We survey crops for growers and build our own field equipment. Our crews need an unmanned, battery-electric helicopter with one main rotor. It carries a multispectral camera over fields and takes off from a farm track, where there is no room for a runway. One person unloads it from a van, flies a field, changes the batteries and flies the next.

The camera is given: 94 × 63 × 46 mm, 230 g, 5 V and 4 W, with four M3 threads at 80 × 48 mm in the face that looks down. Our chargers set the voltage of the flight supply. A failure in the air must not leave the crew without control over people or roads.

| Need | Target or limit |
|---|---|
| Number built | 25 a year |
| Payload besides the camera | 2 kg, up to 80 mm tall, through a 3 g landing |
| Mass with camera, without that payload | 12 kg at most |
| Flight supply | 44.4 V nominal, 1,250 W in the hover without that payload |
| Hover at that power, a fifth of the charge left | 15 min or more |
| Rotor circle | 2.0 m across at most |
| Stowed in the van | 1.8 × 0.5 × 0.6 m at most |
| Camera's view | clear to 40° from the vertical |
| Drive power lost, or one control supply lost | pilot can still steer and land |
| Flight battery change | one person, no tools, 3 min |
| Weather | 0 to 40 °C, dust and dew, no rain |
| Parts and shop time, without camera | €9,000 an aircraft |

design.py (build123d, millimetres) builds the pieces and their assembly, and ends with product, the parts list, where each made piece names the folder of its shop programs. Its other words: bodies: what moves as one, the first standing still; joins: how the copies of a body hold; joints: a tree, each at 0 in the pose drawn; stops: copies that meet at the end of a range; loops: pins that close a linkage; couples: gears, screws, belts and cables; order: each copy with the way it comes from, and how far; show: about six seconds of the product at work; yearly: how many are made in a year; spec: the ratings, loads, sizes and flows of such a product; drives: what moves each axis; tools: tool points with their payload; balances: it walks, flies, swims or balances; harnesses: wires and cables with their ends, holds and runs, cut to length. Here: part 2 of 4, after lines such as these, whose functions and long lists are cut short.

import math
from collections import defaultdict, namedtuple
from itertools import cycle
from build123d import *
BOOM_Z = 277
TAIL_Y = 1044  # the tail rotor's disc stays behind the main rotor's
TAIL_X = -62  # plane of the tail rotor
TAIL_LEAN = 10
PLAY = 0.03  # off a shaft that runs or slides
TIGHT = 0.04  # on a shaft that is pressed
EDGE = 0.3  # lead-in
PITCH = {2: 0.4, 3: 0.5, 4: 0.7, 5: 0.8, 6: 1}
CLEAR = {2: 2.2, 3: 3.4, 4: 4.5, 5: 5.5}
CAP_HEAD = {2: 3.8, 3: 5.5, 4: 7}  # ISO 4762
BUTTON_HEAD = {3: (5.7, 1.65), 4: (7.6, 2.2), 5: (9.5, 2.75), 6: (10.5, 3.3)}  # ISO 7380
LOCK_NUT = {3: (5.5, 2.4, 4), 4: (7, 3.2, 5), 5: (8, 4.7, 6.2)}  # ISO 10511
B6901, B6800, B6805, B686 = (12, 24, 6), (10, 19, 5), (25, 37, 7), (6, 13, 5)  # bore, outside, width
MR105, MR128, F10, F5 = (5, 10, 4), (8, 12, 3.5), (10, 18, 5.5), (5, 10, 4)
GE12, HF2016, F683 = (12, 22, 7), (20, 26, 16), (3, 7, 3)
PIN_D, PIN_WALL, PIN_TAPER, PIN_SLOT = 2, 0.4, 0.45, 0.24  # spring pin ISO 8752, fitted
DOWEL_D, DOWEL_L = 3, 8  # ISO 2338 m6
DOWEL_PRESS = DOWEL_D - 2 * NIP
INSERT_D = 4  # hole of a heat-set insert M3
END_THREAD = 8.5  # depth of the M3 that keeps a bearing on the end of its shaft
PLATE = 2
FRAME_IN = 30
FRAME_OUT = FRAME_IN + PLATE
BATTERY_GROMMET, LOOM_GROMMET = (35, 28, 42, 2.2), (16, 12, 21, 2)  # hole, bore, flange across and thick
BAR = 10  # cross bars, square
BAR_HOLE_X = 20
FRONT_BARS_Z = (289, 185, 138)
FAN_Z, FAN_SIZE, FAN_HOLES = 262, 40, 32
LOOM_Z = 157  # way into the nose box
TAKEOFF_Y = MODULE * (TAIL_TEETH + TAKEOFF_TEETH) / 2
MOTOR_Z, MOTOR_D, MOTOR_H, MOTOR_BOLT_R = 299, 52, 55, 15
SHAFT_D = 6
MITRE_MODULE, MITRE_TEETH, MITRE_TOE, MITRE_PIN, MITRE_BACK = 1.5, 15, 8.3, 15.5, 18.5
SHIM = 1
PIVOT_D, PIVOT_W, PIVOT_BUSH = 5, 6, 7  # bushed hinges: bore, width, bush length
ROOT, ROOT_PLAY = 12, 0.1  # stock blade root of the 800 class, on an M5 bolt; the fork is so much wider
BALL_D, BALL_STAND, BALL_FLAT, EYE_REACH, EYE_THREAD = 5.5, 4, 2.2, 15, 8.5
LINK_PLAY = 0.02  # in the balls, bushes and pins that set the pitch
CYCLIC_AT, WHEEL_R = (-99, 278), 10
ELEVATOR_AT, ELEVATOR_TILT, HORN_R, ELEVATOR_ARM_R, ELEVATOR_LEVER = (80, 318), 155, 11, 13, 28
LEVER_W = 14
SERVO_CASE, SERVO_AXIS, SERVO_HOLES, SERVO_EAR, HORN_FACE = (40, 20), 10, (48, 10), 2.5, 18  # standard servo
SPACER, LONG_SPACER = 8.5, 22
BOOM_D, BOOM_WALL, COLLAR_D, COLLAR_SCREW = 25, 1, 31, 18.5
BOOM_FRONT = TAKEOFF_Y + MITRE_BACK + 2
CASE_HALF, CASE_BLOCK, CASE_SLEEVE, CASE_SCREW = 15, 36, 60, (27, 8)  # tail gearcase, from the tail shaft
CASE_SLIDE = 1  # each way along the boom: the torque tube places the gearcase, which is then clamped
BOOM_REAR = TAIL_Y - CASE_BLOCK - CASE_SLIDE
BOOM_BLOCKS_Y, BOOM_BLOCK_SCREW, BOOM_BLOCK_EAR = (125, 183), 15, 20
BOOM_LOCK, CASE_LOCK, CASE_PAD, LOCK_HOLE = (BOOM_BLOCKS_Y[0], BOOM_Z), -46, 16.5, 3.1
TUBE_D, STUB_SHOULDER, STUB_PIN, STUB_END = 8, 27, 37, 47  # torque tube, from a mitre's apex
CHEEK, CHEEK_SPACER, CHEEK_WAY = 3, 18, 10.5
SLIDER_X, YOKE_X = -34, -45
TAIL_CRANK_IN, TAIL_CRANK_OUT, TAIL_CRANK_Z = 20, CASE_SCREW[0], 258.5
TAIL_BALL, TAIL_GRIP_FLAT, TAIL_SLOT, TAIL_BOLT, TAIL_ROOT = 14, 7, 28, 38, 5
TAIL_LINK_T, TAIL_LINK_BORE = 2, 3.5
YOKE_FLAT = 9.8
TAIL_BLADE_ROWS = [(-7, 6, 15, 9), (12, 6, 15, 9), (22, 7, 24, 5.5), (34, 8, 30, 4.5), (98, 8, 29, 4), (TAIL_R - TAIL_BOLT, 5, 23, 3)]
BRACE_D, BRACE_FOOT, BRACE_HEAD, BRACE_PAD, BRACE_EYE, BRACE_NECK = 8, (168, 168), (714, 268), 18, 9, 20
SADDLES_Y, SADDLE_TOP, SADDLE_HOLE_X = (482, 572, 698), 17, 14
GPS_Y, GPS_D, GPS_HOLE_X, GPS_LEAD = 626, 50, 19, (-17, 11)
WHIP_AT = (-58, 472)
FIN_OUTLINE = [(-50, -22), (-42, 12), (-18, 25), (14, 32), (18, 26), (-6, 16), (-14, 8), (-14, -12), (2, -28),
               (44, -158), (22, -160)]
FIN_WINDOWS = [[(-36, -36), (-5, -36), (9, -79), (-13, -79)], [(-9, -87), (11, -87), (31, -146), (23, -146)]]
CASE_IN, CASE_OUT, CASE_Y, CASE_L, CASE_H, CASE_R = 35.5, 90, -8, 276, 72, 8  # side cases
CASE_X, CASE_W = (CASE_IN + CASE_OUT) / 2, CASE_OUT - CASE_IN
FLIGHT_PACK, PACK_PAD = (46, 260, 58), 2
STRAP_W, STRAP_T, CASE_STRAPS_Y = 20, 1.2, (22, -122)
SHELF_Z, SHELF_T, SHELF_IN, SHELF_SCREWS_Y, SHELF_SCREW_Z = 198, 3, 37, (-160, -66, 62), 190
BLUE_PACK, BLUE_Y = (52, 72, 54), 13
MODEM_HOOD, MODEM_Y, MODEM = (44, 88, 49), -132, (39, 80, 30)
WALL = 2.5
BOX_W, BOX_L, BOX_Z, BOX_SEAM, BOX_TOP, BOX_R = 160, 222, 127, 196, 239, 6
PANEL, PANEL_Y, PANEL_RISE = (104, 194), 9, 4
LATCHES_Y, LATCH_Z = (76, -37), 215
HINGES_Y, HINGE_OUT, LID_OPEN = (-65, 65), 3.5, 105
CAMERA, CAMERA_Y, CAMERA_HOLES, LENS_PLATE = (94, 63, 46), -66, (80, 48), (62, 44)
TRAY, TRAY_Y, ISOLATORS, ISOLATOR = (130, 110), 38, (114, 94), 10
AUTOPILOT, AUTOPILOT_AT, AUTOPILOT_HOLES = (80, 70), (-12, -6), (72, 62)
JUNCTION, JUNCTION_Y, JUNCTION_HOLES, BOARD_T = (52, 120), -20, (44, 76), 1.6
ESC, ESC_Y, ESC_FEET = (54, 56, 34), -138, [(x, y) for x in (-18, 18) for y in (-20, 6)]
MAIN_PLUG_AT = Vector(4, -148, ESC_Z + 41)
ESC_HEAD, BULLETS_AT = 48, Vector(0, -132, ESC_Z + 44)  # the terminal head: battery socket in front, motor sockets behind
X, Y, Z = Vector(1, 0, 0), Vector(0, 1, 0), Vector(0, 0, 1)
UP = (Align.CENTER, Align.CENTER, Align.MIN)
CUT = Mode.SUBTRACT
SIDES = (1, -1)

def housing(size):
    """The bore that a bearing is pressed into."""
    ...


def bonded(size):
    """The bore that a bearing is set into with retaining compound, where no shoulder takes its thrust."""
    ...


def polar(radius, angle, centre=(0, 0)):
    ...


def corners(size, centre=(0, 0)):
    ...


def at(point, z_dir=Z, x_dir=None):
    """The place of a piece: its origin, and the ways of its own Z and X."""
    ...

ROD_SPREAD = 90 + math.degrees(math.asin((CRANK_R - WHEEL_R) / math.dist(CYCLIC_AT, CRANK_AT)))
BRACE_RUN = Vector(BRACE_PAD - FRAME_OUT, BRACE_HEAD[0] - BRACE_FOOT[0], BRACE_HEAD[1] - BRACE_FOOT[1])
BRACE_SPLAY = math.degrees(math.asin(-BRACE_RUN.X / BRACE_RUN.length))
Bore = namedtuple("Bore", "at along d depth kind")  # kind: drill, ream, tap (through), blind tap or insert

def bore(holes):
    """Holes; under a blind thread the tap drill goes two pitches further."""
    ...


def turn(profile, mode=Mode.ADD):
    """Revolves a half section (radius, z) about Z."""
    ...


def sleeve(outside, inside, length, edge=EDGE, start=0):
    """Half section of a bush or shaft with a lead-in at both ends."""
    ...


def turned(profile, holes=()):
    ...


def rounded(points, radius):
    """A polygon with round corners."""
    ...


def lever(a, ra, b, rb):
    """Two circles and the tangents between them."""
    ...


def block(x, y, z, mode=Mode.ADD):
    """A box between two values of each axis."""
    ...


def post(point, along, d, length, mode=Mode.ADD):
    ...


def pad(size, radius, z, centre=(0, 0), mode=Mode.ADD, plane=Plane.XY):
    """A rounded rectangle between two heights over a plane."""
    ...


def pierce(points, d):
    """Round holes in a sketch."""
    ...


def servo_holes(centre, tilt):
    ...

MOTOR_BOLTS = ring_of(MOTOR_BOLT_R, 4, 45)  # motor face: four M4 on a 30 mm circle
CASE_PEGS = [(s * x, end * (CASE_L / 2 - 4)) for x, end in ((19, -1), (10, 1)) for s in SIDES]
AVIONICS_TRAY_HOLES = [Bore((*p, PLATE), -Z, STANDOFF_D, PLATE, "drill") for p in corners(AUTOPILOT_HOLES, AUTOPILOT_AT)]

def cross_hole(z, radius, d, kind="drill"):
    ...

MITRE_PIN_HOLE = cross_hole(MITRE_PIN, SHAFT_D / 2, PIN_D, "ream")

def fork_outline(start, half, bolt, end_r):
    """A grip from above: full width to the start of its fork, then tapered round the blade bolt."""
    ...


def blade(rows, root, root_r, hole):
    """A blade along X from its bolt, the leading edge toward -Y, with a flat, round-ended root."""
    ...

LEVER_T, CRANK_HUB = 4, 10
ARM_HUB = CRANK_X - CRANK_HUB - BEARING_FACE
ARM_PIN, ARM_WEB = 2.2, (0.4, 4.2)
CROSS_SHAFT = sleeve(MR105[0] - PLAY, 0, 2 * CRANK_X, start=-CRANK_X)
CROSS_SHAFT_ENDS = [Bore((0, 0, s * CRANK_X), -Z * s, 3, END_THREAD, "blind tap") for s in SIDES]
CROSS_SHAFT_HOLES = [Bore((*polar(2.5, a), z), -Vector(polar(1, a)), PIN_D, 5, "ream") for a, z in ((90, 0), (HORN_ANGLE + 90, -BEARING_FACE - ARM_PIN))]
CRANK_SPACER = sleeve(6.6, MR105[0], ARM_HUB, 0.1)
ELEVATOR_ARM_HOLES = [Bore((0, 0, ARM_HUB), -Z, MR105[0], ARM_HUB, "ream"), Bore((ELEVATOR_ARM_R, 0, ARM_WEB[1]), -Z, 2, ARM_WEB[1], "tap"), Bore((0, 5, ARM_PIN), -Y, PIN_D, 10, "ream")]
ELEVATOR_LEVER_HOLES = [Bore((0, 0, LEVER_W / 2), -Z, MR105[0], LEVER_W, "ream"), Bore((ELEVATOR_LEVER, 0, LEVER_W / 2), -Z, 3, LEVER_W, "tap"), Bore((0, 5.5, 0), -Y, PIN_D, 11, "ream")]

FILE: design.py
def make_cross_shaft():
    return turned(CROSS_SHAFT, CROSS_SHAFT_ENDS + CROSS_SHAFT_HOLES)


def make_crank_spacer():
    return turned(CRANK_SPACER)


def make_elevator_arm():
    with BuildPart() as arm:
        extrude(Pos(0, 0, ARM_WEB[0]) * lever((0, 0), 5, (ELEVATOR_ARM_R, 0), 3.5), ARM_WEB[1] - ARM_WEB[0])
        post((0, 0, 0), Z, 6.6, ARM_HUB)
        bore(ELEVATOR_ARM_HOLES)
    return arm.part


def make_elevator_lever():
    with BuildPart() as arm:
        extrude(lever((0, 0), 5.5, (ELEVATOR_LEVER, 0), 4), LEVER_W / 2, both=True)
        bore(ELEVATOR_LEVER_HOLES)
    return arm.part


def make_spring_pin(length):
    with BuildPart() as piece:
        with Locations((0, 0, -length / 2)):
            Cylinder(PIN_D / 2, length)
            chamfer(piece.edges().filter_by(GeomType.CIRCLE), PIN_TAPER, PIN_WALL / 2)
            Cylinder(PIN_D / 2 - PIN_WALL, length, mode=CUT)
        with Locations((0, -PIN_D / 2, -length / 2)):
            Box(PIN_SLOT, PIN_D, length, mode=CUT)
    return piece.part


def tube(outside, inside, length):
    with BuildPart() as piece:
        with BuildSketch():
            Circle(outside / 2)
            if inside:
                Circle(inside / 2, mode=CUT)
        extrude(amount=length)
    return piece.part


ROD_D, PUSHROD_D = 3, 4.5
ROD_LENGTHS = {}  # from the ball centres of each link


def make_push_pull_rod():
    return tube(ROD_D, 0, ROD_LENGTHS["Push-pull rod"])


def make_swash_rod():
    return tube(ROD_D, 0, ROD_LENGTHS["Swash rod"])


def make_pitch_rod():
    return tube(ROD_D, 0, ROD_LENGTHS["Pitch rod"])


def make_elevator_rod():
    return tube(ROD_D, 0, ROD_LENGTHS["Elevator rod"])


PUSHROD_THREAD = 10


def make_tail_pushrod():
    length = ROD_LENGTHS["Tail pushrod"]
    with BuildPart() as rod:
        add(tube(PUSHROD_D, ROD_D - PITCH[3], length))
        bore([Bore((0, 0, 0), Z, 3, PUSHROD_THREAD, "tap"), Bore((0, 0, length), -Z, 3, PUSHROD_THREAD, "tap")])
    return rod.part


# ---------------------------------------------------------------- boom

BOOM_BORE = BOOM_D - 2 * BOOM_WALL
TUBE_L = TAIL_Y - TAKEOFF_Y - 2 * STUB_SHOULDER
BRACE_L = round(BRACE_RUN.length - 2 * BRACE_NECK - 0.5)
FERRULE_L = 24
BRACE_FERRULE = sleeve(BRACE_D + 2, BRACE_D + 0.1, FERRULE_L)
PLUG_R, PLUG_LOCK = BOOM_BORE / 2 - 0.05, BOOM_LOCK[0] - TAKEOFF_Y - MITRE_BACK
PLUG_L = PLUG_LOCK + 5.5
BOOM_PLUG = [(housing(B686) / 2, 0), (12, 0), (12.4, 0.4), (12.4, 2), (PLUG_R, 2), (PLUG_R, PLUG_L - 0.5), (11, PLUG_L), (5, PLUG_L),
             (5, B686[2]), (housing(B686) / 2, B686[2])]
BOOM_PLUG_HOLES = [Bore((0, s * BOOM_D / 2, PLUG_LOCK), -Y * s, 3, 8, "tap") for s in SIDES]
BOOM_HOLES = [cross_hole(BOOM_LOCK[0] - BOOM_FRONT, BOOM_D / 2, LOCK_HOLE)]
BOOM_SLOT_AT, BOOM_SLOT_FLOOR = TAIL_Y + CASE_LOCK - BOOM_FRONT, BOOM_D / 2 - 2 * BOOM_WALL  # for the screw that clocks the tail case
STUB_R, STUB_COLLAR = (SHAFT_D - PLAY) / 2, MITRE_BACK + B686[2]
TUBE_STUB = [(0, MITRE_TOE), (2.7, MITRE_TOE), (STUB_R, MITRE_TOE + EDGE), (STUB_R, STUB_COLLAR), (TUBE_D / 2, STUB_COLLAR), (TUBE_D / 2, STUB_SHOULDER),
             (2.95, STUB_SHOULDER), (2.95, STUB_END - 0.5), (2.5, STUB_END), (0, STUB_END)]
TUBE_STUB_HOLES = [MITRE_PIN_HOLE, cross_hole(STUB_PIN, SHAFT_D / 2, PIN_D, "ream")]
TORQUE_TUBE_HOLES = [Bore((*polar(TUBE_D / 2, a), z), -Vector(polar(1, a)), PIN_D, TUBE_D, "ream")
                     for a, z in ((0, STUB_PIN - STUB_SHOULDER), (-90 - TAIL_LEAN, TUBE_L - STUB_PIN + STUB_SHOULDER))]
EAR = 5  # half the width over a collar's ears
COLLAR_BORE = BOOM_D + 0.1
BOOM_BLOCK_HOLES = [Bore((s * FRAME_IN, 0, k * BOOM_BLOCK_SCREW), -X * s, INSERT_D, 9, "insert") for s in SIDES for k in SIDES]
SADDLE_HOLES = [Bore((s * SADDLE_HOLE_X, 0, SADDLE_TOP), -Z, INSERT_D, 7, "insert") for s in SIDES]
BRACE_CLAMP_HOLES = [Bore((s * BRACE_PAD, 0, BRACE_HEAD[1] - BOOM_Z), -X * s, INSERT_D, 13, "insert") for s in SIDES]


def make_boom():
    with BuildPart() as boom:
        add(tube(BOOM_D, BOOM_BORE, BOOM_REAR - BOOM_FRONT))
        with BuildSketch(Plane.XZ.offset(BOOM_SLOT_FLOOR)):
            with Locations((0, BOOM_SLOT_AT)):
                SlotCenterToCenter(2 * CASE_SLIDE, LOCK_HOLE, rotation=90)
        extrude(amount=2 * BOOM_WALL, mode=CUT)
        bore(BOOM_HOLES)
    return boom.part


def make_torque_tube():
    with BuildPart() as shaft:
        add(tube(TUBE_D - 2 * PLAY, SHAFT_D, TUBE_L))
        bore(TORQUE_TUBE_HOLES)
    return shaft.part


def make_tube_stub():
    return turned(TUBE_STUB, TUBE_STUB_HOLES)


def make_boom_plug():
    return turned(BOOM_PLUG, BOOM_PLUG_HOLES)


HOLDER_T, HOLDER_SQUEEZE, HOLDER_GLUE = 4, 0.6, 0.1


def make_bearing_holder():
    return tube(BOOM_BORE + HOLDER_SQUEEZE, MR128[1] + HOLDER_GLUE, HOLDER_T)


def collar(span, ear_y=0):
    """Adds a slit collar round the boom, with ears beneath for its pinch screw."""
    post((0, span[0], 0), Y, COLLAR_D, span[1] - span[0])
    pad((2 * EAR, 14), 2, (-ear_y - 5, -ear_y + 5), (0, 2.5 - COLLAR_SCREW), plane=Plane.XZ)
    post((0, -40, 0), Y, COLLAR_BORE, 80, CUT)
    block((-0.75, 0.75), span, (-30, 0), CUT)
    post((-EAR, ear_y, -COLLAR_SCREW), X, CLEAR[3], 2 * EAR, CUT)


def make_boom_block():
    with BuildPart() as piece:
        with BuildSketch(Plane.XZ):
            RectangleRounded(2 * FRAME_IN, 2 * BOOM_BLOCK_SCREW + 9, 2)
            with GridLocations(44, 14, 2, 2):
                RectangleRounded(9, 5, 2, mode=CUT)
        extrude(amount=7, both=True)
        collar((7, 36), BOOM_BLOCK_EAR)
        bore([*BOOM_BLOCK_HOLES, cross_hole(0, FRAME_IN, CLEAR[3])])
    return piece.part


def make_boom_saddle():
    with BuildPart() as saddle:
        pad((2 * SADDLE_HOLE_X + 8, 12), 1.5, (-6, 6), (0, SADDLE_TOP - 6), plane=Plane.XZ)
        collar((-6, 6))
        bore(SADDLE_HOLES)
    return saddle.part


def make_brace_clamp():
    with BuildPart() as clamp:
        pad((2 * BRACE_PAD, 10), 1, (-7, 7), (0, BRACE_HEAD[1] - BOOM_Z), plane=Plane.XZ)
        collar((-7, 7))
        bore(BRACE_CLAMP_HOLES)
    return clamp.part


PUSHROD_X = SLIDER_X + TAIL_CRANK_IN


def make_pushrod_guide():
    with BuildPart() as guide:
        with BuildSketch(Plane.XZ.offset(5)):
            with Locations((PUSHROD_X, -20)):
                SlotOverall(36, 11, rotation=90)
            with Locations((PUSHROD_X, -28)):
                SlotOverall(14, 6.5, rotation=90, mode=CUT)
        extrude(amount=4)
        collar((-9, 5))
    return guide.part


def make_brace():
    return tube(BRACE_D, BRACE_D - 2 * BOOM_WALL, BRACE_L)


def make_brace_ferrule():
    return turned(BRACE_FERRULE)


def make_brace_end():
    way = Vector(math.cos(math.radians(BRACE_SPLAY)), 0, -math.sin(math.radians(BRACE_SPLAY)))
    with BuildPart() as end:
        Cylinder(5.5, BRACE_EYE)
        post((0, 0, 0), way, BRACE_D - 0.5, BRACE_NECK)
        post((0, 0, 0), way, BRACE_D - 2.2, BRACE_NECK + 16)
        Hole(CLEAR[3] / 2)
    return end.part


def make_gps_plate():
    front, rear = SADDLES_Y[1] - GPS_Y, SADDLES_Y[2] - GPS_Y
    with BuildPart() as plate:
        with BuildSketch():
            with Locations((0, (front + rear) / 2)):
                RectangleRounded(GPS_D + 2, rear - front + 26, 4)
            pierce([(s * x, y) for s in SIDES for x, y in ((SADDLE_HOLE_X, front), (SADDLE_HOLE_X, rear), (GPS_HOLE_X, 0))], CLEAR[3])
            with Locations((GPS_LEAD[0] - 6, GPS_LEAD[1])):  # notch for the cable
                SlotCenterToCenter(12, 6, mode=CUT)
        extrude(amount=PLATE)
    return plate.part


def make_aerial_plate():
    """The swept plate across the boom: stabiliser, and ground plane of the whip."""
    with BuildPart() as plate:
        with BuildSketch() as plan:
            with BuildLine():
                ThreePointArc((-92, 2), (0, -36), (92, 2))
                Line((92, 2), (94, 46))
                ThreePointArc((94, 46), (0, 28), (-94, 46))
                Line((-94, 46), (-92, 2))
            make_face()
            fillet(plan.vertices(), 5)
            pierce([(s * SADDLE_HOLE_X, 0) for s in SIDES], CLEAR[3])
            pierce([(WHIP_AT[0], WHIP_AT[1] - SADDLES_Y[0])], 6.5)  # SMA bulkhead
        extrude(amount=PLATE)
    return plate.part


# ---------------------------------------------------------------- tail

CASE_EAR, CASE_PINCH, CASE_SLIT, CASE_WAY = 6.5, -52, 3, 10
CHEEK_POINTS = [(s * 4.5 - CASE_SCREW[0], k * CASE_SCREW[1]) for k in SIDES for s in SIDES]
TAIL_CASE_HOLES = [Bore((s * CASE_HALF, *p), -X * s, 3, 7, "blind tap") for s in SIDES for p in CHEEK_POINTS] + [
    Bore((CASE_EAR, CASE_PINCH, -COLLAR_SCREW), -X, CLEAR[3], CASE_EAR - 1, "drill"), Bore((-CASE_EAR, CASE_PINCH, -COLLAR_SCREW), X, 3, CASE_EAR - 1, "tap"),
    Bore((0, CASE_LOCK, CASE_PAD), -Z, 3, 5, "tap")]
CHEEK_SEAT = STUB_COLLAR - CASE_HALF
TAIL_CHEEK_HOLES = [Bore((*p, CHEEK), -Z, CLEAR[3], CHEEK, "drill") for p in CHEEK_POINTS + [(CHEEK_SPACER, 0)]]
CHEEK_POST = sleeve(6, 0, 2 * CASE_HALF, start=-CASE_HALF)
CHEEK_POST_HOLES = [Bore((0, 0, s * CASE_HALF), -Z * s, 3, 7, "blind tap") for s in SIDES]
TAIL_HUB_R = 6.5
TAIL_SHAFT_END = TAIL_X - TAIL_HUB_R - 0.5
TAIL_SHAFT = sleeve(SHAFT_D - PLAY, 0, STUB_COLLAR - TAIL_SHAFT_END, start=TAIL_SHAFT_END)
SHAFT_FLAT = 2.5
TAIL_SPACER = sleeve(8, SHAFT_D, MITRE_BACK + MITRE_TOE - 0.1, 0.2)
TAIL_SEAT, TAIL_WEB, TAIL_SHIM = 8, 16, 0.5
TAIL_SPINDLE = TAIL_WEB + F5[2] + TAIL_SHIM + MR105[2]
TAIL_HUB_HALF = [(TAIL_HUB_R, 6.5), (5.5, 7.5), (3.3, 7.5), (3.3, TAIL_SEAT), ((MR105[0] - PLAY) / 2, TAIL_SEAT), ((MR105[0] - PLAY) / 2, TAIL_SPINDLE - 0.2), (2.3, TAIL_SPINDLE), (0, TAIL_SPINDLE)]
TAIL_HUB = [(r, -z) for r, z in TAIL_HUB_HALF[::-1]] + TAIL_HUB_HALF
TAIL_HUB_ENDS = [Bore((0, 0, s * TAIL_SPINDLE), -Z * s, 3, END_THREAD, "blind tap") for s in SIDES]
TAIL_HUB_HOLES = [Bore((0, TAIL_HUB_R, 0), -Y, SHAFT_D, 2 * TAIL_HUB_R, "ream"), Bore((TAIL_HUB_R, 0, 0), -X, 4, 4.5, "tap")]
TAIL_GRIP_END, TAIL_BORE, TAIL_OUTER_BORE = TAIL_BOLT + 6, housing(MR105) / 2, bonded(F5) / 2
TAIL_GRIP = [(TAIL_BORE, TAIL_SEAT), (7, TAIL_SEAT), (7.5, TAIL_SEAT + 0.5), (7.5, 22), (8.5, 27), (8.5, TAIL_GRIP_END),
             (TAIL_OUTER_BORE, TAIL_GRIP_END), (TAIL_OUTER_BORE, TAIL_WEB), (3, TAIL_WEB), (3, 12.4), (4.2, 12.4), (4.2, 12), (TAIL_BORE, 12)]
TAIL_GRIP_HOLES = [Bore((0, TAIL_GRIP_FLAT, TAIL_BOLT), -Y, 3.1, 2 * TAIL_GRIP_FLAT, "drill"), Bore((TAIL_GRIP_FLAT, 0, TAIL_BALL), -X, 2, 4.5, "tap")]
SLIDER_BORE = SHAFT_D + PLAY  # the sleeve closes when the yoke is pressed on
SLIDER_SLEEVE = [(SLIDER_BORE / 2, -13.5), (3.7, -13.5), (4, -13.2), (4, MR128[2]), (4.6, MR128[2]), (4.6, 4.3), (SLIDER_BORE / 2, 4.3)]
SLIDER_R = 10
SLIDER_RING = sleeve(2 * SLIDER_R, bonded(MR128), 2 * MR128[2], start=-MR128[2])
FORK_SLOT, FORK_SLOT_FLOOR = (5, 3), 7.2  # the crank's pins work in a round socket below, which clocks the ring, and a closed slot above
YOKE_HOLES = [Bore((s * YOKE_FLAT, s * TAIL_BALL, 0), -X * s, 2, 5.5, "tap") for s in SIDES]
LINK_BUSH_L, LINK_BUSH_R = 3, (TAIL_LINK_BORE - LINK_PLAY) / 2
LINK_BUSH = [(1.05, 0), (LINK_BUSH_R, 0), (LINK_BUSH_R, 2.4), (2.5, 2.4), (2.5, LINK_BUSH_L), (1.05, LINK_BUSH_L)]
BRACKET_T, BRACKET_ARM, BRACKET_SEAT = 4, 9, -CASE_HALF - CHEEK
BRACKET_SCREW_HOLES = [Bore((BRACKET_SEAT - BRACKET_T, y + CASE_SCREW[0], z), X, CLEAR[3], BRACKET_T, "drill") for y, z in CHEEK_POINTS]
BRACKET_PIN_HOLE = Bore((SLIDER_X, 0, BRACKET_ARM / 2), -Z, DOWEL_PRESS, BRACKET_ARM, "ream")
# The crank is a fork round bracket and slider ring, its origin on the pivot at the height of the tail shaft
PRONG_IN, PRONG_OUT, FORK_WEB, CRANK_FOOT = SLIDER_R + 0.5, 14, (7.5, 14), TAIL_CRANK_Z - BOOM_Z
FORK_PIN_D, FORK_PIN_TIGHT, PIVOT_PIN_L, PIVOT_FLANGE = 3.5, 0.025, 26, 0.6  # the fork pins' fit is H7/s6
TAIL_CRANK_HOLES = [Bore((0, 0, PRONG_OUT), -Z, housing(F683), PRONG_OUT - CRANK_FOOT, "ream"), Bore((0, TAIL_CRANK_OUT, PRONG_OUT), -Z, FORK_PIN_D, 2 * PRONG_OUT, "ream"),
                    Bore((TAIL_CRANK_IN, 0, CRANK_FOOT), Z, 2, LEVER_T, "tap")]
FORK_TIP_R, FORK_TIP, FORK_SEAT_R = (FORK_SLOT[1] - LINK_PLAY) / 2, FORK_SLOT_FLOOR + 0.3, (FORK_PIN_D + FORK_PIN_TIGHT) / 2
FORK_LAND = SLIDER_R - 1  # from here the tip tapers, so that the ring can rock on it
FORK_PIN = [(0, FORK_TIP), (FORK_TIP_R - 0.2, FORK_TIP), (FORK_TIP_R, FORK_LAND), (FORK_TIP_R, PRONG_IN - EDGE), (FORK_SEAT_R, PRONG_IN),
            (FORK_SEAT_R, PRONG_OUT), (2.5, PRONG_OUT), (2.5, PRONG_OUT + 1), (0, PRONG_OUT + 1)]
PIVOT_SPACER = sleeve(4.2, F683[0] + 0.1, PRONG_IN - PIVOT_FLANGE - BRACKET_ARM / 2 - PLAY, 0.1)


def make_tail_case():
    with BuildPart() as case:
        pad((2 * CASE_HALF, 28), 2, (MITRE_BACK, CASE_BLOCK), plane=Plane.XZ)
        with BuildSketch(Plane.XZ.offset(CASE_BLOCK)) as clamp:
            add(lever((0, 0), CASE_HALF, (0, CASE_PAD - 2), 4))
            with Locations((0, CASE_PAD)):  # seat of the screw that clocks the case
                Rectangle(CASE_HALF, 4, align=(Align.CENTER, Align.MIN), mode=CUT)
            with Locations((0, 3 - COLLAR_SCREW)):
                RectangleRounded(2 * CASE_EAR, 15, 1.5)
            fillet([v for v in clamp.vertices() if -15 < v.Y < -12], 4.5)
        extrude(amount=CASE_SLEEVE - CASE_BLOCK)
        post((0, -CASE_BLOCK, 0), -Y, BOOM_D, CASE_SLEEVE, CUT)
        post((0, 0, 0), -Y, CASE_WAY, CASE_SLEEVE, CUT)
        post((0, -MITRE_BACK, 0), -Y, housing(B686), B686[2], CUT)
        with BuildSketch(Plane.XY.offset(-12)):
            SlotCenterPoint((0, -CASE_SLEEVE), (0, -CASE_BLOCK), CASE_SLIT)
        extrude(amount=-20, mode=CUT)
        bore(TAIL_CASE_HOLES)
    return case.part


def make_tail_cheek():
    with BuildPart() as cheek:
        extrude(rounded([(-CASE_BLOCK, -12.5), (6, -12.5), (22.5, -4), (22.5, 4), (6, 12.5), (-CASE_BLOCK, 12.5)], 3), CHEEK)
        post((0, 0, 0), Z, 18, CHEEK_SEAT + 1)
        post((0, 0, 0), Z, housing(B686), CHEEK_SEAT, CUT)
        Hole(CHEEK_WAY / 2)
        bore(TAIL_CHEEK_HOLES)
    return cheek.part


def make_cheek_post():
    return turned(CHEEK_POST, CHEEK_POST_HOLES)


def make_fin():
    with BuildPart() as fin:
        with BuildSketch():
            add(rounded(FIN_OUTLINE, 3))
            for window in FIN_WINDOWS:
                add(rounded(window, 2), mode=CUT)
            pierce(CHEEK_POINTS, CLEAR[3])
        extrude(amount=PLATE)
    return fin.part


def make_tail_shaft():
    with BuildPart() as shaft:
        turn(TAIL_SHAFT)
        block((SHAFT_FLAT, 4), (-3, 3), (TAIL_X - 3, TAIL_X + 3), CUT)
        bore([MITRE_PIN_HOLE])
    return shaft.part


def make_tail_spacer():
    return turned(TAIL_SPACER)


def make_tail_hub():
    return turned(TAIL_HUB, TAIL_HUB_ENDS + TAIL_HUB_HOLES)


def make_tail_grip():
    with BuildPart() as grip:
        turn(TAIL_GRIP)
        extrude(Plane.XZ * fork_outline(TAIL_SLOT, 9, TAIL_BOLT, 5.8), TAIL_GRIP_FLAT, both=True, mode=Mode.INTERSECT)
        pad((TAIL_ROOT + ROOT_PLAY, 40), 1.8, (-9, 9), (0, TAIL_SLOT + 20), CUT, Plane.YZ)
        block((TAIL_GRIP_FLAT, 9), (-5, 5), (TAIL_SEAT, TAIL_BALL + 6), CUT)  # seat of the ball
        bore(TAIL_GRIP_HOLES)
    return grip.part


def make_tail_blade():
    """Sold in matched pairs, with a 5 mm root that is bushed for an M3 bolt."""
    return blade(TAIL_BLADE_ROWS, TAIL_ROOT, 6.5, 3.1)


def make_slider_sleeve():
    return turned(SLIDER_SLEEVE)


def make_slider_ring():
    with BuildPart() as ring:
        turn(SLIDER_RING)
        post((FORK_SLOT_FLOOR, 0, 0), X, FORK_SLOT[1], SLIDER_R, CUT)
        with BuildSketch(Plane.YZ.offset(-FORK_SLOT_FLOOR)):
            SlotOverall(*FORK_SLOT)
        extrude(amount=-SLIDER_R, mode=CUT)
    return ring.part


YOKE_HUB = SLIDER_X - MR128[2] - YOKE_X
YOKE_BORE = Bore((0, 0, YOKE_HUB), -Z, MR128[0] - TIGHT, YOKE_HUB + 2.5, "ream")


def make_pitch_yoke():
    half = [(YOKE_FLAT, 8), (YOKE_FLAT, TAIL_BALL + 3), (4.5, TAIL_BALL + 3), (4.5, 10), (-4.5, 6.5), (-7.5, 0)]
    with BuildPart() as yoke:
        extrude(rounded(half + [(-x, -y) for x, y in half], 2.2), 2.5, both=True)
        post((0, 0, 0), Z, 11, YOKE_HUB - 0.6)
        post((0, 0, 0), Z, 9.4, YOKE_HUB)
        bore([YOKE_BORE, *YOKE_HOLES])
    return yoke.part


def make_link_bush():
    return turned(LINK_BUSH)


def make_crank_bracket():
    with BuildPart() as bracket:
        pad((17, 24), 3, (BRACKET_SEAT - BRACKET_T, BRACKET_SEAT), plane=Plane.YZ)
        pad((BRACKET_ARM, BRACKET_ARM), 1.5, (SLIDER_X - 4, BRACKET_SEAT), plane=Plane.YZ)
        bore([*BRACKET_SCREW_HOLES, BRACKET_PIN_HOLE])
    return bracket.part


def make_tail_crank():
    fork = lever((0, 0), 5, (0, TAIL_CRANK_OUT), 3.5)
    hubs, prongs, gap = (-6, FORK_WEB[0]), (FORK_WEB[1], 2 * TAIL_CRANK_OUT), (-PRONG_IN, PRONG_IN)
    with BuildPart() as crank:
        with BuildSketch(Plane.XY.offset(CRANK_FOOT)) as foot:
            add(lever((0, 0), 5, (TAIL_CRANK_IN, 0), 3))
            add(fork)
            fillet([v for v in foot.vertices() if 2 < v.X < 6 and 2 < v.Y < 6], 4.5)
        extrude(amount=LEVER_T)
        extrude(Pos(0, 0, CRANK_FOOT) * fork, PRONG_OUT - CRANK_FOOT)
        for y, z in ((hubs, gap), (prongs, gap), (prongs, (CRANK_FOOT, -PRONG_OUT))):
            block((-6, 6), y, z, CUT)
        bore(TAIL_CRANK_HOLES)
    return crank.part


def make_fork_pin():
    return turned(FORK_PIN)


def make_pivot_spacer():
    return turned(PIVOT_SPACER)


# ---------------------------------------------------------------- cases and nose box

def hood(size, radius, wall, top_radius=None):
    """A shell with round corners that is open below."""
    with BuildPart() as shell:
        for inset, mode in ((0, Mode.ADD), (wall, CUT)):
            with BuildPart(mode=mode) as body:
                with BuildSketch():
                    RectangleRounded(size[0] - 2 * inset, size[1] - 2 * inset, radius - inset)
                extrude(amount=size[2] - inset)
                fillet(body.edges().group_by(Axis.Z)[-1], (top_radius or radius - 0.5) - inset)
    return shell.part


SIDE_CASE_HOLES = [Bore((*p, 0), Z, INSERT_D, 8, "insert") for p in CASE_PEGS]


def make_side_case():
    half_w, half_l, high = FLIGHT_PACK[0] / 2 + 0.3, FLIGHT_PACK[1] / 2 + 0.3, FLIGHT_PACK[2] + PACK_PAD + 0.2
    top = CASE_H - PLATE
    with BuildPart() as case:
        add(hood((CASE_W, CASE_L, top), CASE_R, 1.8))
        for y in (-114, -40, 30, 110):  # ribs that hold the pack
            pad((CASE_W - 2, top - 2), CASE_R - 1, (-y - 1, -y + 1), (0, top / 2), plane=Plane.XZ)
        for s in SIDES:  # end stops, which take the screws of the floor
            pad((CASE_W - 2, 16), CASE_R - 1, (0, 14), (0, s * (CASE_L / 2 - 9)))
        block((-half_w, half_w), (-half_l, half_l), (0, high), CUT)
        pad((32, 32), 3, (half_l, CASE_L), (0, high - 17), CUT, Plane.XZ)  # window for the pack's plugs
        bore(SIDE_CASE_HOLES)
    return case.part


def make_case_floor():
    """Shuts the pack in, so that it is changed together with its case"""
    with BuildPart() as floor:
        with BuildSketch():
            RectangleRounded(CASE_W, CASE_L, CASE_R)
            pierce(CASE_PEGS, CLEAR[3])
        extrude(amount=PLATE)
    return floor.part


def make_pack_pad():
    """Cushions a flight pack in its case"""
    with BuildPart() as cushion:
        pad(FLIGHT_PACK, 4, (0, PACK_PAD))
    return cushion.part


BLUE_X, MODEM_X = -SHELF_IN - BLUE_PACK[0] / 2, -SHELF_IN - MODEM_HOOD[0] / 2

def make_shelf():
    rear, step, front = BLUE_Y + BLUE_PACK[1] + 0.3, BLUE_Y - BLUE_PACK[1] - 0.3, MODEM_Y - MODEM_HOOD[1] / 2 - 0.3
    wide, narrow = -SHELF_IN - BLUE_PACK[0], -SHELF_IN - MODEM_HOOD[0]
    with BuildPart() as shelf:
        with BuildSketch():
            add(rounded([(-FRAME_OUT, front - 3), (-FRAME_OUT, rear + 3), (wide, rear + 3), (wide, step - 6), (narrow, step - 18), (narrow, front - 3)], 1))
            with Locations(*[(1 - SHELF_IN, y) for y in (BLUE_Y, MODEM_Y)]):
                Rectangle(2, STRAP_W + 2, mode=CUT)
        extrude(amount=-SHELF_T)
        block((-FRAME_OUT, -FRAME_OUT - SHELF_T), (front, rear), (-13, 0))
        for y in (front + 4, -106, -56, -12, 40, rear - 4):  # ribs
            with BuildSketch(Plane.XZ.offset(-y)):
                Polygon((-FRAME_OUT - 1, -1), (narrow + 1, -1), (narrow + 1, -5), (-FRAME_OUT - 1, -12), align=None)
            extrude(amount=1.5, both=True)
        for y, way in ((rear, 1), (step, -1), (2 * MODEM_Y - front, 1), (front, -1)):  # end stops
            block((-SHELF_IN - 4, narrow + 4), (y, y + 2 * way), (0, 4))
        for y in SHELF_SCREWS_Y:
            post((-FRAME_OUT, y, SHELF_SCREW_Z - SHELF_Z), -X, CLEAR[3], SHELF_T, CUT)
    return shelf.part


def make_pack_plate():
    """Spreads the pull of one strap over both blue packs."""
    with BuildPart() as plate:
        pad((BLUE_PACK[0] - 10, 2 * BLUE_PACK[1] - 14), 4, (0, PLATE))
    return plate.part


def make_modem_hood():
    with BuildPart() as cover:
        add(hood(MODEM_HOOD, 3.5, 2))
        for x, y in corners((MODEM_HOOD[0] - 6, MODEM_HOOD[1] - 9)):  # corner stops
            block((x - 1.5, x + 1.5), (y - 3, y + 3), (0, MODEM_HOOD[2] - 1.5))
        Box(MODEM[0] + 0.5, MODEM[1] + 0.5, MODEM[2] + 0.2, align=UP, mode=CUT)
        block((-17, 17), (-MODEM_HOOD[1] / 2, -MODEM[1] / 2), (0, MODEM[2]), CUT)  # aerial socket
        block((2, 16), (MODEM[1] / 2, MODEM_HOOD[1] / 2), (0, 22), CUT)  # data socket
    return cover.part


HINGE_X, BASE_H = BOX_W / 2 + HINGE_OUT, BOX_SEAM - BOX_Z
GASKET, GASKET_SHUT, LIP = 2, 1.4, (WALL + 0.3, WALL + 1.7)  # the lip's faces, in from the outer wall
RIM = BASE_H - GASKET_SHUT
KNUCKLE, KNUCKLE_D, HINGE_PIN = 10, 6.4, 3
LATCH_D, LATCH_PLATE, LATCH_RIM, LATCH_SLOT = 6, (22, 18, 1.2), 3.5, 3.8
LATCH_BARREL, LATCH_PITCH, LATCH_BARREL_L, LATCH_FLATS, LATCH_SQUARE, HOOK_SEAT = 10, 0.5, 5, 9, 4.5, 6.5
LATCH_END = HOOK_SEAT + PLATE - 0.1
HOOK_R, HOOK_DRAW, KEEPER = 12, 1.4, (9, 14)  # the keeper's faces, in from the outer wall
KEEPER_Z = LATCH_Z - HOOK_R - BOX_Z
KEEPER_HOLES = [Bore((KEEPER[0] - BOX_W / 2, y, KEEPER_Z), X, DOWEL_D - TIGHT, KEEPER[1] - KEEPER[0], "drill") for y in LATCHES_Y]
BOX_BAR_L = BOX_W - 2 * BOX_R - 1
BOX_BAR_HOLES = [Bore((s * BAR_HOLE_X, -BAR / 2, 0), Y, CLEAR[3], BAR, "drill") for s in SIDES]
BOX_HOLES = [Bore((HINGE_X, y - 1.5 * KNUCKLE, BASE_H), Y, HINGE_PIN - TIGHT, 3 * KNUCKLE, "ream") for y in HINGES_Y]
LATCH_STUD = [(0, -HOOK_SEAT), (LATCH_D / 2, -HOOK_SEAT), (LATCH_D / 2, LATCH_PLATE[2] + 0.05), (5.5, LATCH_PLATE[2] + 0.05), (5.5, 4), (4.5, 5), (0, 5)]


def box_band(outer, inner):
    """A band round the nose box, between two distances from its outside."""
    with BuildSketch() as band:
        for inset, mode in ((outer, Mode.ADD), (inner, CUT)):
            RectangleRounded(BOX_W - 2 * inset, BOX_L - 2 * inset, BOX_R - inset, mode=mode)
    return band.sketch


def make_nose_box():
    half_w, half_l = BOX_W / 2, BOX_L / 2
    bar_seat, ribs = FRONT_BARS_Z[1] - BOX_Z - BAR / 2 - 0.2, [CAMERA_Y + s * (CAMERA[1] / 2 + 2.2) for s in SIDES]
    with BuildPart() as box:
        with Locations(Location((0, 0, RIM), (180, 0, 0))):
            add(hood((BOX_W, BOX_L, RIM), BOX_R, WALL, 3.5))
        extrude(Pos(0, 0, RIM - 3) * box_band(1, LIP[1]), 3)
        extrude(Pos(0, 0, RIM) * box_band(*LIP), 3)
        block((-36, 36), (half_l - WALL, half_l + WALL), (1, BASE_H - 3))  # pad that keeps the lid off the frame
        for s in SIDES:  # keels that stiffen the floor
            with BuildSketch(Plane.YZ.offset(s * (FRAME_OUT + 1))):
                Polygon((half_l - 1, 2), (half_l - 1, bar_seat), (half_l - 10, bar_seat), (half_l - 16, 12), (ribs[0], 12), (ribs[0], 2), align=None)
            extrude(amount=1.5, both=True)
        for y in ribs:  # they hand the camera's load to the side walls
            pad((BOX_W - 2, 24), 3, (-y - 1.5, -y + 1.5), (0, 13), plane=Plane.XZ)
        pad((CAMERA[0] + 2, CAMERA[1] + 2), 4, (1, 2 * WALL), (0, CAMERA_Y))
        pad((LENS_PLATE[0] + 1, LENS_PLATE[1] + 1), 6, (0, 2 * WALL), (0, CAMERA_Y), CUT)
        for point in corners(ISOLATORS, (0, TRAY_Y)):
            post((*point, 1), Z, 14, 2 * WALL - 1)
        for point in corners(ISOLATORS, (0, TRAY_Y)) + corners(CAMERA_HOLES, (0, CAMERA_Y)):
            post((*point, 0), Z, CLEAR[3], 2 * WALL, CUT)
        sill = LOOM_Z - BOX_Z - LOOM_GROMMET[1] / 2
        for half, reach in ((3, (2, 12)), (5.5, (11, 14))):  # anchor of the loom's tie
            block((-half, half), [half_l - y for y in reach], (sill - 3, sill))
        for across, deep in ((LOOM_GROMMET[1] + 1, 2 * WALL), (LOOM_GROMMET[2] + 2, 0.85 * LOOM_GROMMET[3])):  # the wall seals on the loom's grommet
            post((0, half_l + WALL, LOOM_Z - BOX_Z), -Y, across, deep, CUT)
        for s in SIDES:
            for z in FRONT_BARS_Z[1:]:
                post((s * BAR_HOLE_X, half_l + WALL, z - BOX_Z), -Y, CLEAR[3], 2 * WALL, CUT)
        keeper = [(1, RIM - 19), (KEEPER[1], RIM - 6), (KEEPER[1], KEEPER_Z + 4), (KEEPER[0], KEEPER_Z + 4), (KEEPER[0], RIM), (1, RIM)]
        for y in LATCHES_Y:
            with BuildSketch(Plane.XZ.offset(-y)):
                Polygon(*[(x - half_w, z) for x, z in keeper], align=None)
            extrude(amount=6, both=True)
        for y in (hinge + s * KNUCKLE - KNUCKLE / 2 for hinge in HINGES_Y for s in SIDES):
            post((HINGE_X, y, BASE_H), Y, KNUCKLE_D, KNUCKLE)
            with BuildSketch(Plane.XZ.offset(-y)):
                Polygon((half_w - 1, RIM), (half_w - 1, RIM - 9), (HINGE_X + 2.5, RIM), align=None)
            extrude(amount=-KNUCKLE)
        bore(BOX_HOLES + KEEPER_HOLES)
    return box.part


def make_box_lid():
    high, half_w, width = BOX_TOP - BOX_SEAM, BOX_W / 2, KNUCKLE - 0.6
    with BuildPart() as lid:
        add(hood((BOX_W, BOX_L, high), BOX_R, WALL, 3.5))
        pad((PANEL[0] - 10, PANEL[1] - 10), 6, (high - 1, high + PANEL_RISE), (0, PANEL_Y))
        pad((PANEL[0] - 15, PANEL[1] - 15), 4, (high - WALL, high + PANEL_RISE - 2), (0, PANEL_Y), CUT)
        for y in LATCHES_Y:
            with BuildSketch(Plane((-half_w, y, LATCH_Z - BOX_SEAM), Y, X)):
                Circle(LATCH_BARREL / 2 + 0.15)
                Rectangle(LATCH_FLATS + 0.3, 2 * LATCH_BARREL, mode=Mode.INTERSECT)
            extrude(amount=WALL, mode=CUT)
        for y in HINGES_Y:
            with BuildSketch(Plane.XZ.offset(-y)):
                Polygon((half_w - 1, 1), (HINGE_X + 2.5, 1), (half_w - 1, 10), align=None)
                with Locations(Location((HINGE_X, 0), LID_OPEN)):
                    Circle(KNUCKLE_D / 2)
                    Rectangle(HINGE_OUT, 9, align=Align.MAX)  # heel that stops on the wall
                    Circle(HINGE_PIN / 2 + 0.15, mode=CUT)
            extrude(amount=width / 2, both=True)
    return lid.part


def make_top_panel():
    with BuildPart() as panel:
        pad(PANEL, 2, (0, PLATE))
    return panel.part


def make_box_bar():
    """Lies inside the rear wall under the upper screws, and holds the side walls back at their corners"""
    with BuildPart() as bar:
        Box(BOX_BAR_L, BAR, BAR)
        bore(BOX_BAR_HOLES)
    return bar.part


def make_lid_gasket():
    with BuildPart() as gasket:
        extrude(box_band(0.1, WALL + 0.1), GASKET)
    return gasket.part


def make_latch_hook():
    """A cam whose slot takes the keeper's pin and draws the lid down on its gasket"""
    inner, outer = HOOK_R - DOWEL_D / 2 - 0.4, HOOK_R + DOWEL_D / 2
    with BuildPart() as hook:
        with BuildSketch() as blank:
            Polygon((5.5, -5.5), (5.5, 20), (-20, 20), (-20, 14), (-5.5, -5.5), align=None)
            Circle(HOOK_R + 5, mode=Mode.INTERSECT)
            fillet(blank.vertices(), 2.5)
            with BuildSketch(mode=CUT):
                with BuildLine():
                    ThreePointArc(polar(outer, 88), polar(outer + HOOK_DRAW / 5, 125), polar(outer + HOOK_DRAW, 178))
                    Line(polar(outer + HOOK_DRAW, 178), polar(inner, 178))
                    ThreePointArc(polar(inner, 178), polar(inner, 125), polar(inner, 88))
                    SagittaArc(polar(inner, 88), polar(outer, 88), (inner - outer) / 2)
                make_face()
            RectangleRounded(LATCH_SQUARE + 0.1, LATCH_SQUARE + 0.1, 0.5, mode=CUT)
        extrude(amount=PLATE)
    return hook.part


def make_avionics_tray():
    with BuildPart() as tray:
        with BuildSketch():
            RectangleRounded(*TRAY, 8)
            with Locations(AUTOPILOT_AT):
                RectangleRounded(58, 48, 6, mode=CUT)
            pierce(corners(ISOLATORS), CLEAR[3])
        extrude(amount=PLATE)
        bore(AVIONICS_TRAY_HOLES)
    return tray.part


SHORT_SPACER, SERVO_POST = sleeve(6, 3.2, SPACER, 0.2), sleeve(6, 3.2, LONG_SPACER, 0.2)


def make_spacer():
    return turned(SHORT_SPACER)


def make_servo_post():
    return turned(SERVO_POST)


def board(size, holes):
    with BuildPart() as laminate:
        with BuildSketch():
            Rectangle(*size)
            pierce(corners(holes), 3.2)
        extrude(amount=BOARD_T)
    return laminate.part


def make_autopilot_board():
    return board(AUTOPILOT, AUTOPILOT_HOLES)


def make_junction_board():
    return board(JUNCTION, JUNCTION_HOLES)


# ---------------------------------------------------------------- bought parts

def hexagon(across, z, mode=Mode.ADD):
    with BuildSketch(Plane.XY.offset(z[0])) as outline:
        RegularPolygon(across / 2, 6, major_radius=False)
    extrude(outline.sketch, z[1] - z[0], mode=mode)


def make_cap_screw(d, length, head=None):
    head = head or d
    with BuildPart() as screw:
        turn([(0, -length), (d / 2, -length), (d / 2, 0), (CAP_HEAD[d] / 2, 0), (CAP_HEAD[d] / 2, head), (0, head)])
        hexagon(0.8 * d, (head / 2, head), CUT)
    return screw.part


def make_button_screw(d, length):
    across, high = BUTTON_HEAD[d]
    with BuildPart() as screw:
        turn([(0, -length), (d / 2, -length), (d / 2, 0), (across / 2, 0), (across / 2, 0.15 * high), (0.45 * across, 0.4 * high), (0.2 * across, high), (0, high)])
        hexagon(0.6 * d, (0.4 * high, high), CUT)
    return screw.part


def make_stud(d, length):
    return turned(sleeve(d, 0, length, start=-length))


def make_insert(length):
    return turned(sleeve(INSERT_D, 3, length, 0.1, -length))


def make_pin(d, length):
    return turned(sleeve(d, 0, length, 0.2))


def make_lock_nut(d):
    across, flats, high = LOCK_NUT[d]
    with BuildPart() as nut:
        hexagon(across, (0, flats))
        post((0, 0, 0), Z, 0.9 * across, high)
        Hole(d / 2)
    return nut.part


def race(size):
    """The diameter at which a bearing's two rings part."""
    return size[0] + 0.3 * (size[1] - size[0])


def raceway(size, gap=0):
    """The outside of the inner ring; its row of balls is a ridge."""
    r, half, ball = race(size) / 2 + gap, size[2] / 2, 0.09 * (size[1] - size[0])
    return [(r, 0), (r, half - ball), (r + ball, half), (r, half + ball), (r, size[2])]


def make_inner_ring(size):
    return turned([(size[0] / 2, 0), *raceway(size), (size[0] / 2, size[2])])


def make_outer_ring(size, flange=0):
    with BuildPart() as ring:
        post((0, 0, 0), Z, size[1], size[2])
        if flange:
            post((0, 0, 0), Z, size[1] + 2 * flange, flange)
        turn([(0, 0), *raceway(size, 0.1), (0, size[2])], CUT)
    return ring.part


def make_housing_washer(size):
    return tube(size[1], size[0] + 0.3, size[2] / 3)


def make_shaft_washer(size):
    """With the ball cage."""
    return turned(sleeve(size[1] - 0.4, size[0], 2 * size[2] / 3 - 0.05, 0.2, size[2] / 3 + 0.05))


def make_swash_ball():
    with BuildPart() as ball:
        Sphere(9)
        Box(20, 20, 10, mode=Mode.INTERSECT)
        Hole(GE12[0] / 2)
    return ball.part


def make_swash_ball_seat():
    with BuildPart() as seat:
        Cylinder(GE12[1] / 2, GE12[2])
        Sphere(9.04, mode=CUT)
    return seat.part


def make_link_ball():
    """A hollow ball on a neck, which stands on z = -BALL_STAND."""
    with BuildPart() as ball:
        Sphere(BALL_D / 2)
        Box(6, 6, 2 * BALL_FLAT, mode=Mode.INTERSECT)
        post((0, 0, 0), -Z, 3.2, BALL_STAND)
        Hole(1.05)
    return ball.part


def make_link_eye():
    """The shank points along X."""
    with BuildPart() as eye:
        extrude(lever((0, 0), 4.4, (7, 0), 2.2), 1.2, both=True)
        post((EYE_REACH, 0, 0), -X, 5.2, EYE_THREAD + 0.7)
        post((EYE_REACH, 0, 0), -X, ROD_D, EYE_THREAD, CUT)
        Sphere((BALL_D + LINK_PLAY) / 2, mode=CUT)
    return eye.part


def make_tail_link():
    with BuildPart() as link:
        extrude(lever((0, 0), 4, (YOKE_X - TAIL_X, 0), 3.2), TAIL_LINK_T / 2, both=True)
        Sphere((BALL_D + LINK_PLAY) / 2, mode=CUT)
        post((YOKE_X - TAIL_X, 0, -TAIL_LINK_T), Z, TAIL_LINK_BORE, 2 * TAIL_LINK_T, CUT)
    return link.part


def make_servo_case():
    with BuildPart() as case:
        pad(SERVO_CASE, 1, (-26.5, 10), (-SERVO_AXIS, 0))
        pad((54, SERVO_CASE[1]), 1.5, (0, SERVO_EAR), (-SERVO_AXIS, 0))
        post((0, 0, 10), Z, 13, 1.6)
        post((0, 0, 8), Z, 6.1, 4, CUT)
        for point in servo_holes((0, 0), 0):
            post((*point, 0), Z, 3.2, SERVO_EAR, CUT)
    return case.part


SPLINE_TOP, SPLINE_R = 15.4, 2.95  # 25-tooth servo spline, its teeth
WHEEL_BALLS = [polar(WHEEL_R, s * ROD_SPREAD) for s in SIDES]


def make_servo_output():
    return turned([(0, 8.1), (SPLINE_R, 8.1), (SPLINE_R, SPLINE_TOP), (1.5, SPLINE_TOP), (1.5, 9), (0, 9)])


def servo_horn(balls):
    with BuildPart() as horn:
        with BuildSketch(Plane.XY.offset(HORN_FACE)):
            for ball in balls:
                add(lever((0, 0), 5.5, ball, 3))
            pierce(balls, 2)
        extrude(amount=-LEVER_T)
        post((0, 0, HORN_FACE), -Z, 9, 5.8)
        post((0, 0, SPLINE_TOP), -Z, 2 * SPLINE_R, 4, CUT)
        post((0, 0, HORN_FACE), -Z, 3.2, 4, CUT)
    return horn.part


MOTOR_BASE_R, MOTOR_SHAFT = 23, 42


def make_motor_stator():
    with BuildPart() as stator:
        turn([(3.05, 0), (MOTOR_BASE_R, 0), (MOTOR_BASE_R, 9), (9, 9), (9, 13), (21, 13), (21, 44), (3.05, 44)])
        for point in MOTOR_BOLTS:
            post((*point, 0), Z, 4, 8.8, CUT)
    return stator.part


def make_motor_bell():
    r = MOTOR_D / 2
    with BuildPart() as bell:
        turn([(0, -MOTOR_SHAFT), (SHAFT_D / 2, -MOTOR_SHAFT), (SHAFT_D / 2, 44.1), (6, 44.1), (6, 46), (22, 46), (22, 10), (r, 10), (r, MOTOR_H - 6), (0, MOTOR_H - 6)])
        block((-3, 3), (-4, -SHAFT_FLAT), (-20, -8), CUT)
    return bell.part


def make_motor_cap():
    """The bright, vented top of the bell."""
    r = MOTOR_D / 2
    with BuildPart() as cap:
        turn([(0, MOTOR_H - 6), (r, MOTOR_H - 6), (r, MOTOR_H - 3), (r - 3, MOTOR_H - 1), (5, MOTOR_H - 1), (4, MOTOR_H + 1), (0, MOTOR_H + 1)])
        with BuildSketch(Plane.XY.offset(MOTOR_H - 6)):
            with PolarLocations(0, 6):
                add(rounded([(9, -2.5), (21, -8), (21, 8), (9, 2.5)], 2))
        extrude(amount=6, mode=CUT)
    return cap.part


def make_speed_controller():
    with BuildPart() as esc:
        pad(ESC, 3, (2, ESC[2]))
        with Locations((0, 17, ESC[2])):
            with GridLocations(4, 0, 13, 1):  # cooling fins
                Box(1.5, 18, 4, align=UP)
        block((2 - ESC[0] / 2, ESC[0] / 2 - 2), (MAIN_PLUG_AT.Y - ESC_Y, BULLETS_AT.Y - ESC_Y), (ESC[2], ESC_HEAD))
        for point in ESC_FEET:
            post((*point, 0), Z, 7, 2)
            post((*point, 0), Z, 3, 7, CUT)
    return esc.part


def make_controller_cap():
    """The bright cover of the terminal head."""
    with BuildPart() as cap:
        pad((ESC[0], 20), 2, (ESC_HEAD, ESC_HEAD + 1.5), (0, BULLETS_AT.Y - ESC_Y - 10))
    return cap.part


MAIN_PLUG_L = 16


def make_main_plug():
    with BuildPart() as plug:
        pad((21, 10), 3, (0, MAIN_PLUG_L))
        for z in (5, 8, 11):  # finger grips
            pad((22, 11), 3.5, (z, z + 1.5))
    return plug.part


def make_fan():
    with BuildPart() as fan:
        with BuildSketch():
            RectangleRounded(FAN_SIZE, FAN_SIZE, 3)
            Circle(19, mode=CUT)
            Circle(9)
            pierce(corners((FAN_HOLES, FAN_HOLES)), CLEAR[3])
        extrude(amount=10)
        for angle in (45, -45):
            Box(39, 2.5, 1.5, rotation=(0, 0, angle), align=UP)
        with Locations((0, 0, 6)):
            with PolarLocations(13, 7):
                Box(10, 8, 0.8, rotation=(35, 0, 0))
    return fan.part


def brick(size, radius):
    with BuildPart() as body:
        Box(*size, align=UP)
        fillet(body.edges(), radius)
    return body.part


def make_strap(width, height, radius):
    """A hook-and-loop strap drawn shut round a load and its shelf, with its overlap and buckle toward +X."""
    with BuildPart() as strap:
        with BuildSketch(Plane.XZ):
            for grow, mode in ((STRAP_T, Mode.ADD), (0, CUT)):
                with BuildSketch(mode=mode) as loop:
                    with Locations((0, height / 2)):
                        Rectangle(width + 2 * grow, height + 2 * grow)
                    fillet(loop.vertices().group_by(Axis.Y)[-1], radius + grow)
        extrude(amount=STRAP_W / 2, both=True)
        face = width / 2 + STRAP_T
        block((face, face + STRAP_T), (-STRAP_W / 2, STRAP_W / 2), (10, height - radius - 6))
        pad((STRAP_W + 4, 6), 2, (face - 0.5, face + 2), (0, height - radius - 6), plane=Plane.YZ)
    return strap.part


def make_camera():
    with BuildPart() as camera:
        pad(CAMERA, 5, (0, CAMERA[2]))
        pad(LENS_PLATE, 6, (-2 * WALL, 0))
        for point in [(0, 0), *corners((40, 24))]:  # one lens a band
            post((*point, -2 * WALL), Z, 13, 2, CUT)
        for point in corners(CAMERA_HOLES):
            post((*point, 0), Z, 3, 7, CUT)
    return camera.part


def make_isolator():
    half = ISOLATOR / 2
    return turned([(1.5, 0), (half, 0), (half, 2), (4, half), (half, 8), (half, ISOLATOR), (1.5, ISOLATOR), (1.5, 5.4), (0, 5.4), (0, 4.6), (1.5, 4.6)])


GPS_BASE = 17


def make_gps_base():
    with BuildPart() as base:
        post((0, 0, 0), Z, GPS_D - 1, GPS_BASE)
        for s in SIDES:
            post((s * GPS_HOLE_X, 0, 0), Z, 3, 7, CUT)
    return base.part


def make_gps_dome():
    with BuildPart() as dome:
        post((0, 0, GPS_BASE), Z, GPS_D, 11)
        fillet(dome.edges().sort_by(Axis.Z)[-1], 4)
    return dome.part


SMA_D, SMA_PITCH, SMA_STUB = 6.35, 0.706, 9  # 1/4-36 UNS


def make_whip():
    return turned([(0, -210), (2, -210), (2.5, -207), (3, -165), (4.5, -150), (5, -24), (6, -20), (6, 0), (SMA_D / 2, 0), (SMA_D / 2, SMA_STUB), (0, SMA_STUB)])


def make_panel_nut(d, across):
    with BuildPart() as nut:
        hexagon(across, (0, 2))
        Hole(d / 2)
    return nut.part


def make_grommet(hole, way_d, flange_d, flange):
    with BuildPart() as grommet:
        with Locations((0, 0, flange / 2), (0, 0, -PLATE - flange / 2)):
            Cylinder(flange_d / 2, flange)
        fillet(grommet.edges(), 0.4 * flange)
        post((0, 0, 0), -Z, hole, PLATE)
        Hole(way_d / 2)
    return grommet.part


LATCH_STOP_R, LATCH_THREAD = 4.4, 6


def make_latch_body():
    """Its seal, spring and detents lie inside"""
    with BuildPart() as body:
        post((0, 0, 0), -Z, LATCH_BARREL, LATCH_BARREL_L)
        with Locations((0, 0, 0.2 - HOOK_SEAT)):  # half a ring, between whose ends the stud's lug turns
            Cylinder(LATCH_STOP_R, 2, 180, rotation=(0, 0, 180), align=None)
        Box(LATCH_FLATS, 20, 20, mode=Mode.INTERSECT)
        pad(LATCH_PLATE, 2, (0, LATCH_RIM))
        pad((LATCH_PLATE[0] - 4, LATCH_PLATE[1] - 4), 2.5, (LATCH_PLATE[2], 4), mode=CUT)
        Hole(LATCH_D / 2 + PLAY)
    return body.part


def make_latch_stud():
    with BuildPart() as stud:
        turn(LATCH_STUD)
        with Locations((0, 0, -HOOK_SEAT)):
            Cylinder(LATCH_STOP_R, HOOK_SEAT - LATCH_BARREL_L - 0.05, 90, rotation=(0, 0, 90), align=None)
        pad((LATCH_SQUARE, LATCH_SQUARE), 0.8, (-LATCH_END, -HOOK_SEAT))
        post((0, 0, -LATCH_END), Z, 3, LATCH_THREAD, CUT)
        block((-6, 6), (-0.75, 0.75), (LATCH_SLOT, 5), CUT)  # coin slot
    return stud.part


# ---------------------------------------------------------------- places, joints and order of assembly

PLACES, BODIES = defaultdict(list), defaultdict(list, frame=[])
JOINS, JOINTS, LOOPS, STOPS = [], [], [], []


def put(piece, place, body="frame"):
    """Places a copy on a body and gives its name."""
    PLACES[piece].append(place)
    BODIES[body].append(f"{piece}-{len(PLACES[piece])}")
    return BODIES[body][-1]


def spot(place, *point):
    return (place * Pos(*point)).position


def way(place, direction):
    return spot(place, *direction) - place.position


def join(how, first, *others):
    JOINS.extend([first, other, how] for other in others)


def joint(name, kind, on, moves, point, axis, **more):
    JOINTS.append({"name": name, "type": kind, "on": on, "moves": moves, "at": point, "axis": axis, **more})


def step(copies, direction, travel=30, **more):
    return [{"put": [copies] if isinstance(copies, str) else copies, "from": direction, "travel": travel, **more}]


def led_in(copy, *moves):
    """A step of several straight moves, from its place outward."""
    return [{"put": [copy], "path": moves}]


def group(name, first, steps, direction, travel):
    """A sub-assembly that is built aside on its first copy, and then fitted."""
    start = [{"put": [first] if isinstance(first, str) else first}]
    return [{"group": name, "steps": start + steps}] + step("@" + name, direction, travel)


def with_inserts(piece, place, holes, direction, travel, insert="Insert M3x6"):
    """A printed piece that gets its threaded inserts before it is fitted: its copy and its steps."""
    copy, steps = put(piece, place), []
    for hole in holes:
        steps += fasten(insert, [spot(place, *hole.at)], way(place, -hole.along), travel=10)
        join("press", steps[-1]["put"][0], copy)
    return copy, group(copy + " with inserts", copy, steps, direction, travel)


def fasten(piece, points, outward, body="frame", travel=20):
    """Screws or nuts that bear at these points."""
    return step([put(piece, at(point, outward), body) for point in points], outward, travel)


def pin(length, centre, along, through, body):
    copy = put(f"Spring pin 2x{length}", at(centre + along * length / 2, along), body)
    join("press", copy, through)
    return step(copy, along, length + 4)


def bearing(kind, place, seat, outer_body, inner_body, entry, how="press"):
    """Both rings of a bearing, fixed in its seat."""
    rings = [put(kind + " outer", place, outer_body), put(kind + " inner", place, inner_body)]
    join(how, rings[0], seat)
    return step(rings, entry, 60)


def thrust_bearing(kind, place, outer_body, inner_body):
    return step([put(kind + " housing washer", place, outer_body), put(kind + " shaft washer", place, inner_body)], way(place, Z), 60)


def bushed_hinge(face, outward, body):
    """The flanged bush of a hinge, screwed against a face of this body."""
    return step(put("Hinge bush", at(face, outward), body), outward, 10) + fasten("Screw M3x12", [face + outward * PIVOT_BUSH], outward, body, 14)


def end_screw(face, outward, body):
    """The washer and screw that keep a bearing on the end of its shaft."""
    return fasten("End washer", [face], outward, body, 30) + fasten("Screw M3x8", [face + outward * SHIM], outward, body, 30)


BallEnd = namedtuple("BallEnd", "centre outward body")


def ball_end(end, toward, body):
    """An eye on the link's body, with its shank toward a point, and its captive ball."""
    shank = (toward - end.centre).normalized()
    eye = put("Link eye", at(end.centre, end.outward - shank * end.outward.dot(shank), shank), body)
    return [eye, put("Link ball", at(end.centre, end.outward), end.body)]


def ball_screw(end, travel=11):
    return fasten("Screw M2x10", [end.centre + end.outward * BALL_FLAT], end.outward, end.body, travel)


def close_loop(body, end):
    LOOPS.append({"between": [body, end.body], "at": end.centre, "axis": end.outward, "type": "ball"})


def stud_end(end, toward, body):
    """A ball end that is screwed to a tapped link by a stud."""
    shank = (toward - end.centre).normalized()
    stud = put("Stud M3x14", at(end.centre + shank * (EYE_REACH - 7), -shank), body)
    return step(stud, -shank) + step(ball_end(end, toward, body), -shank)
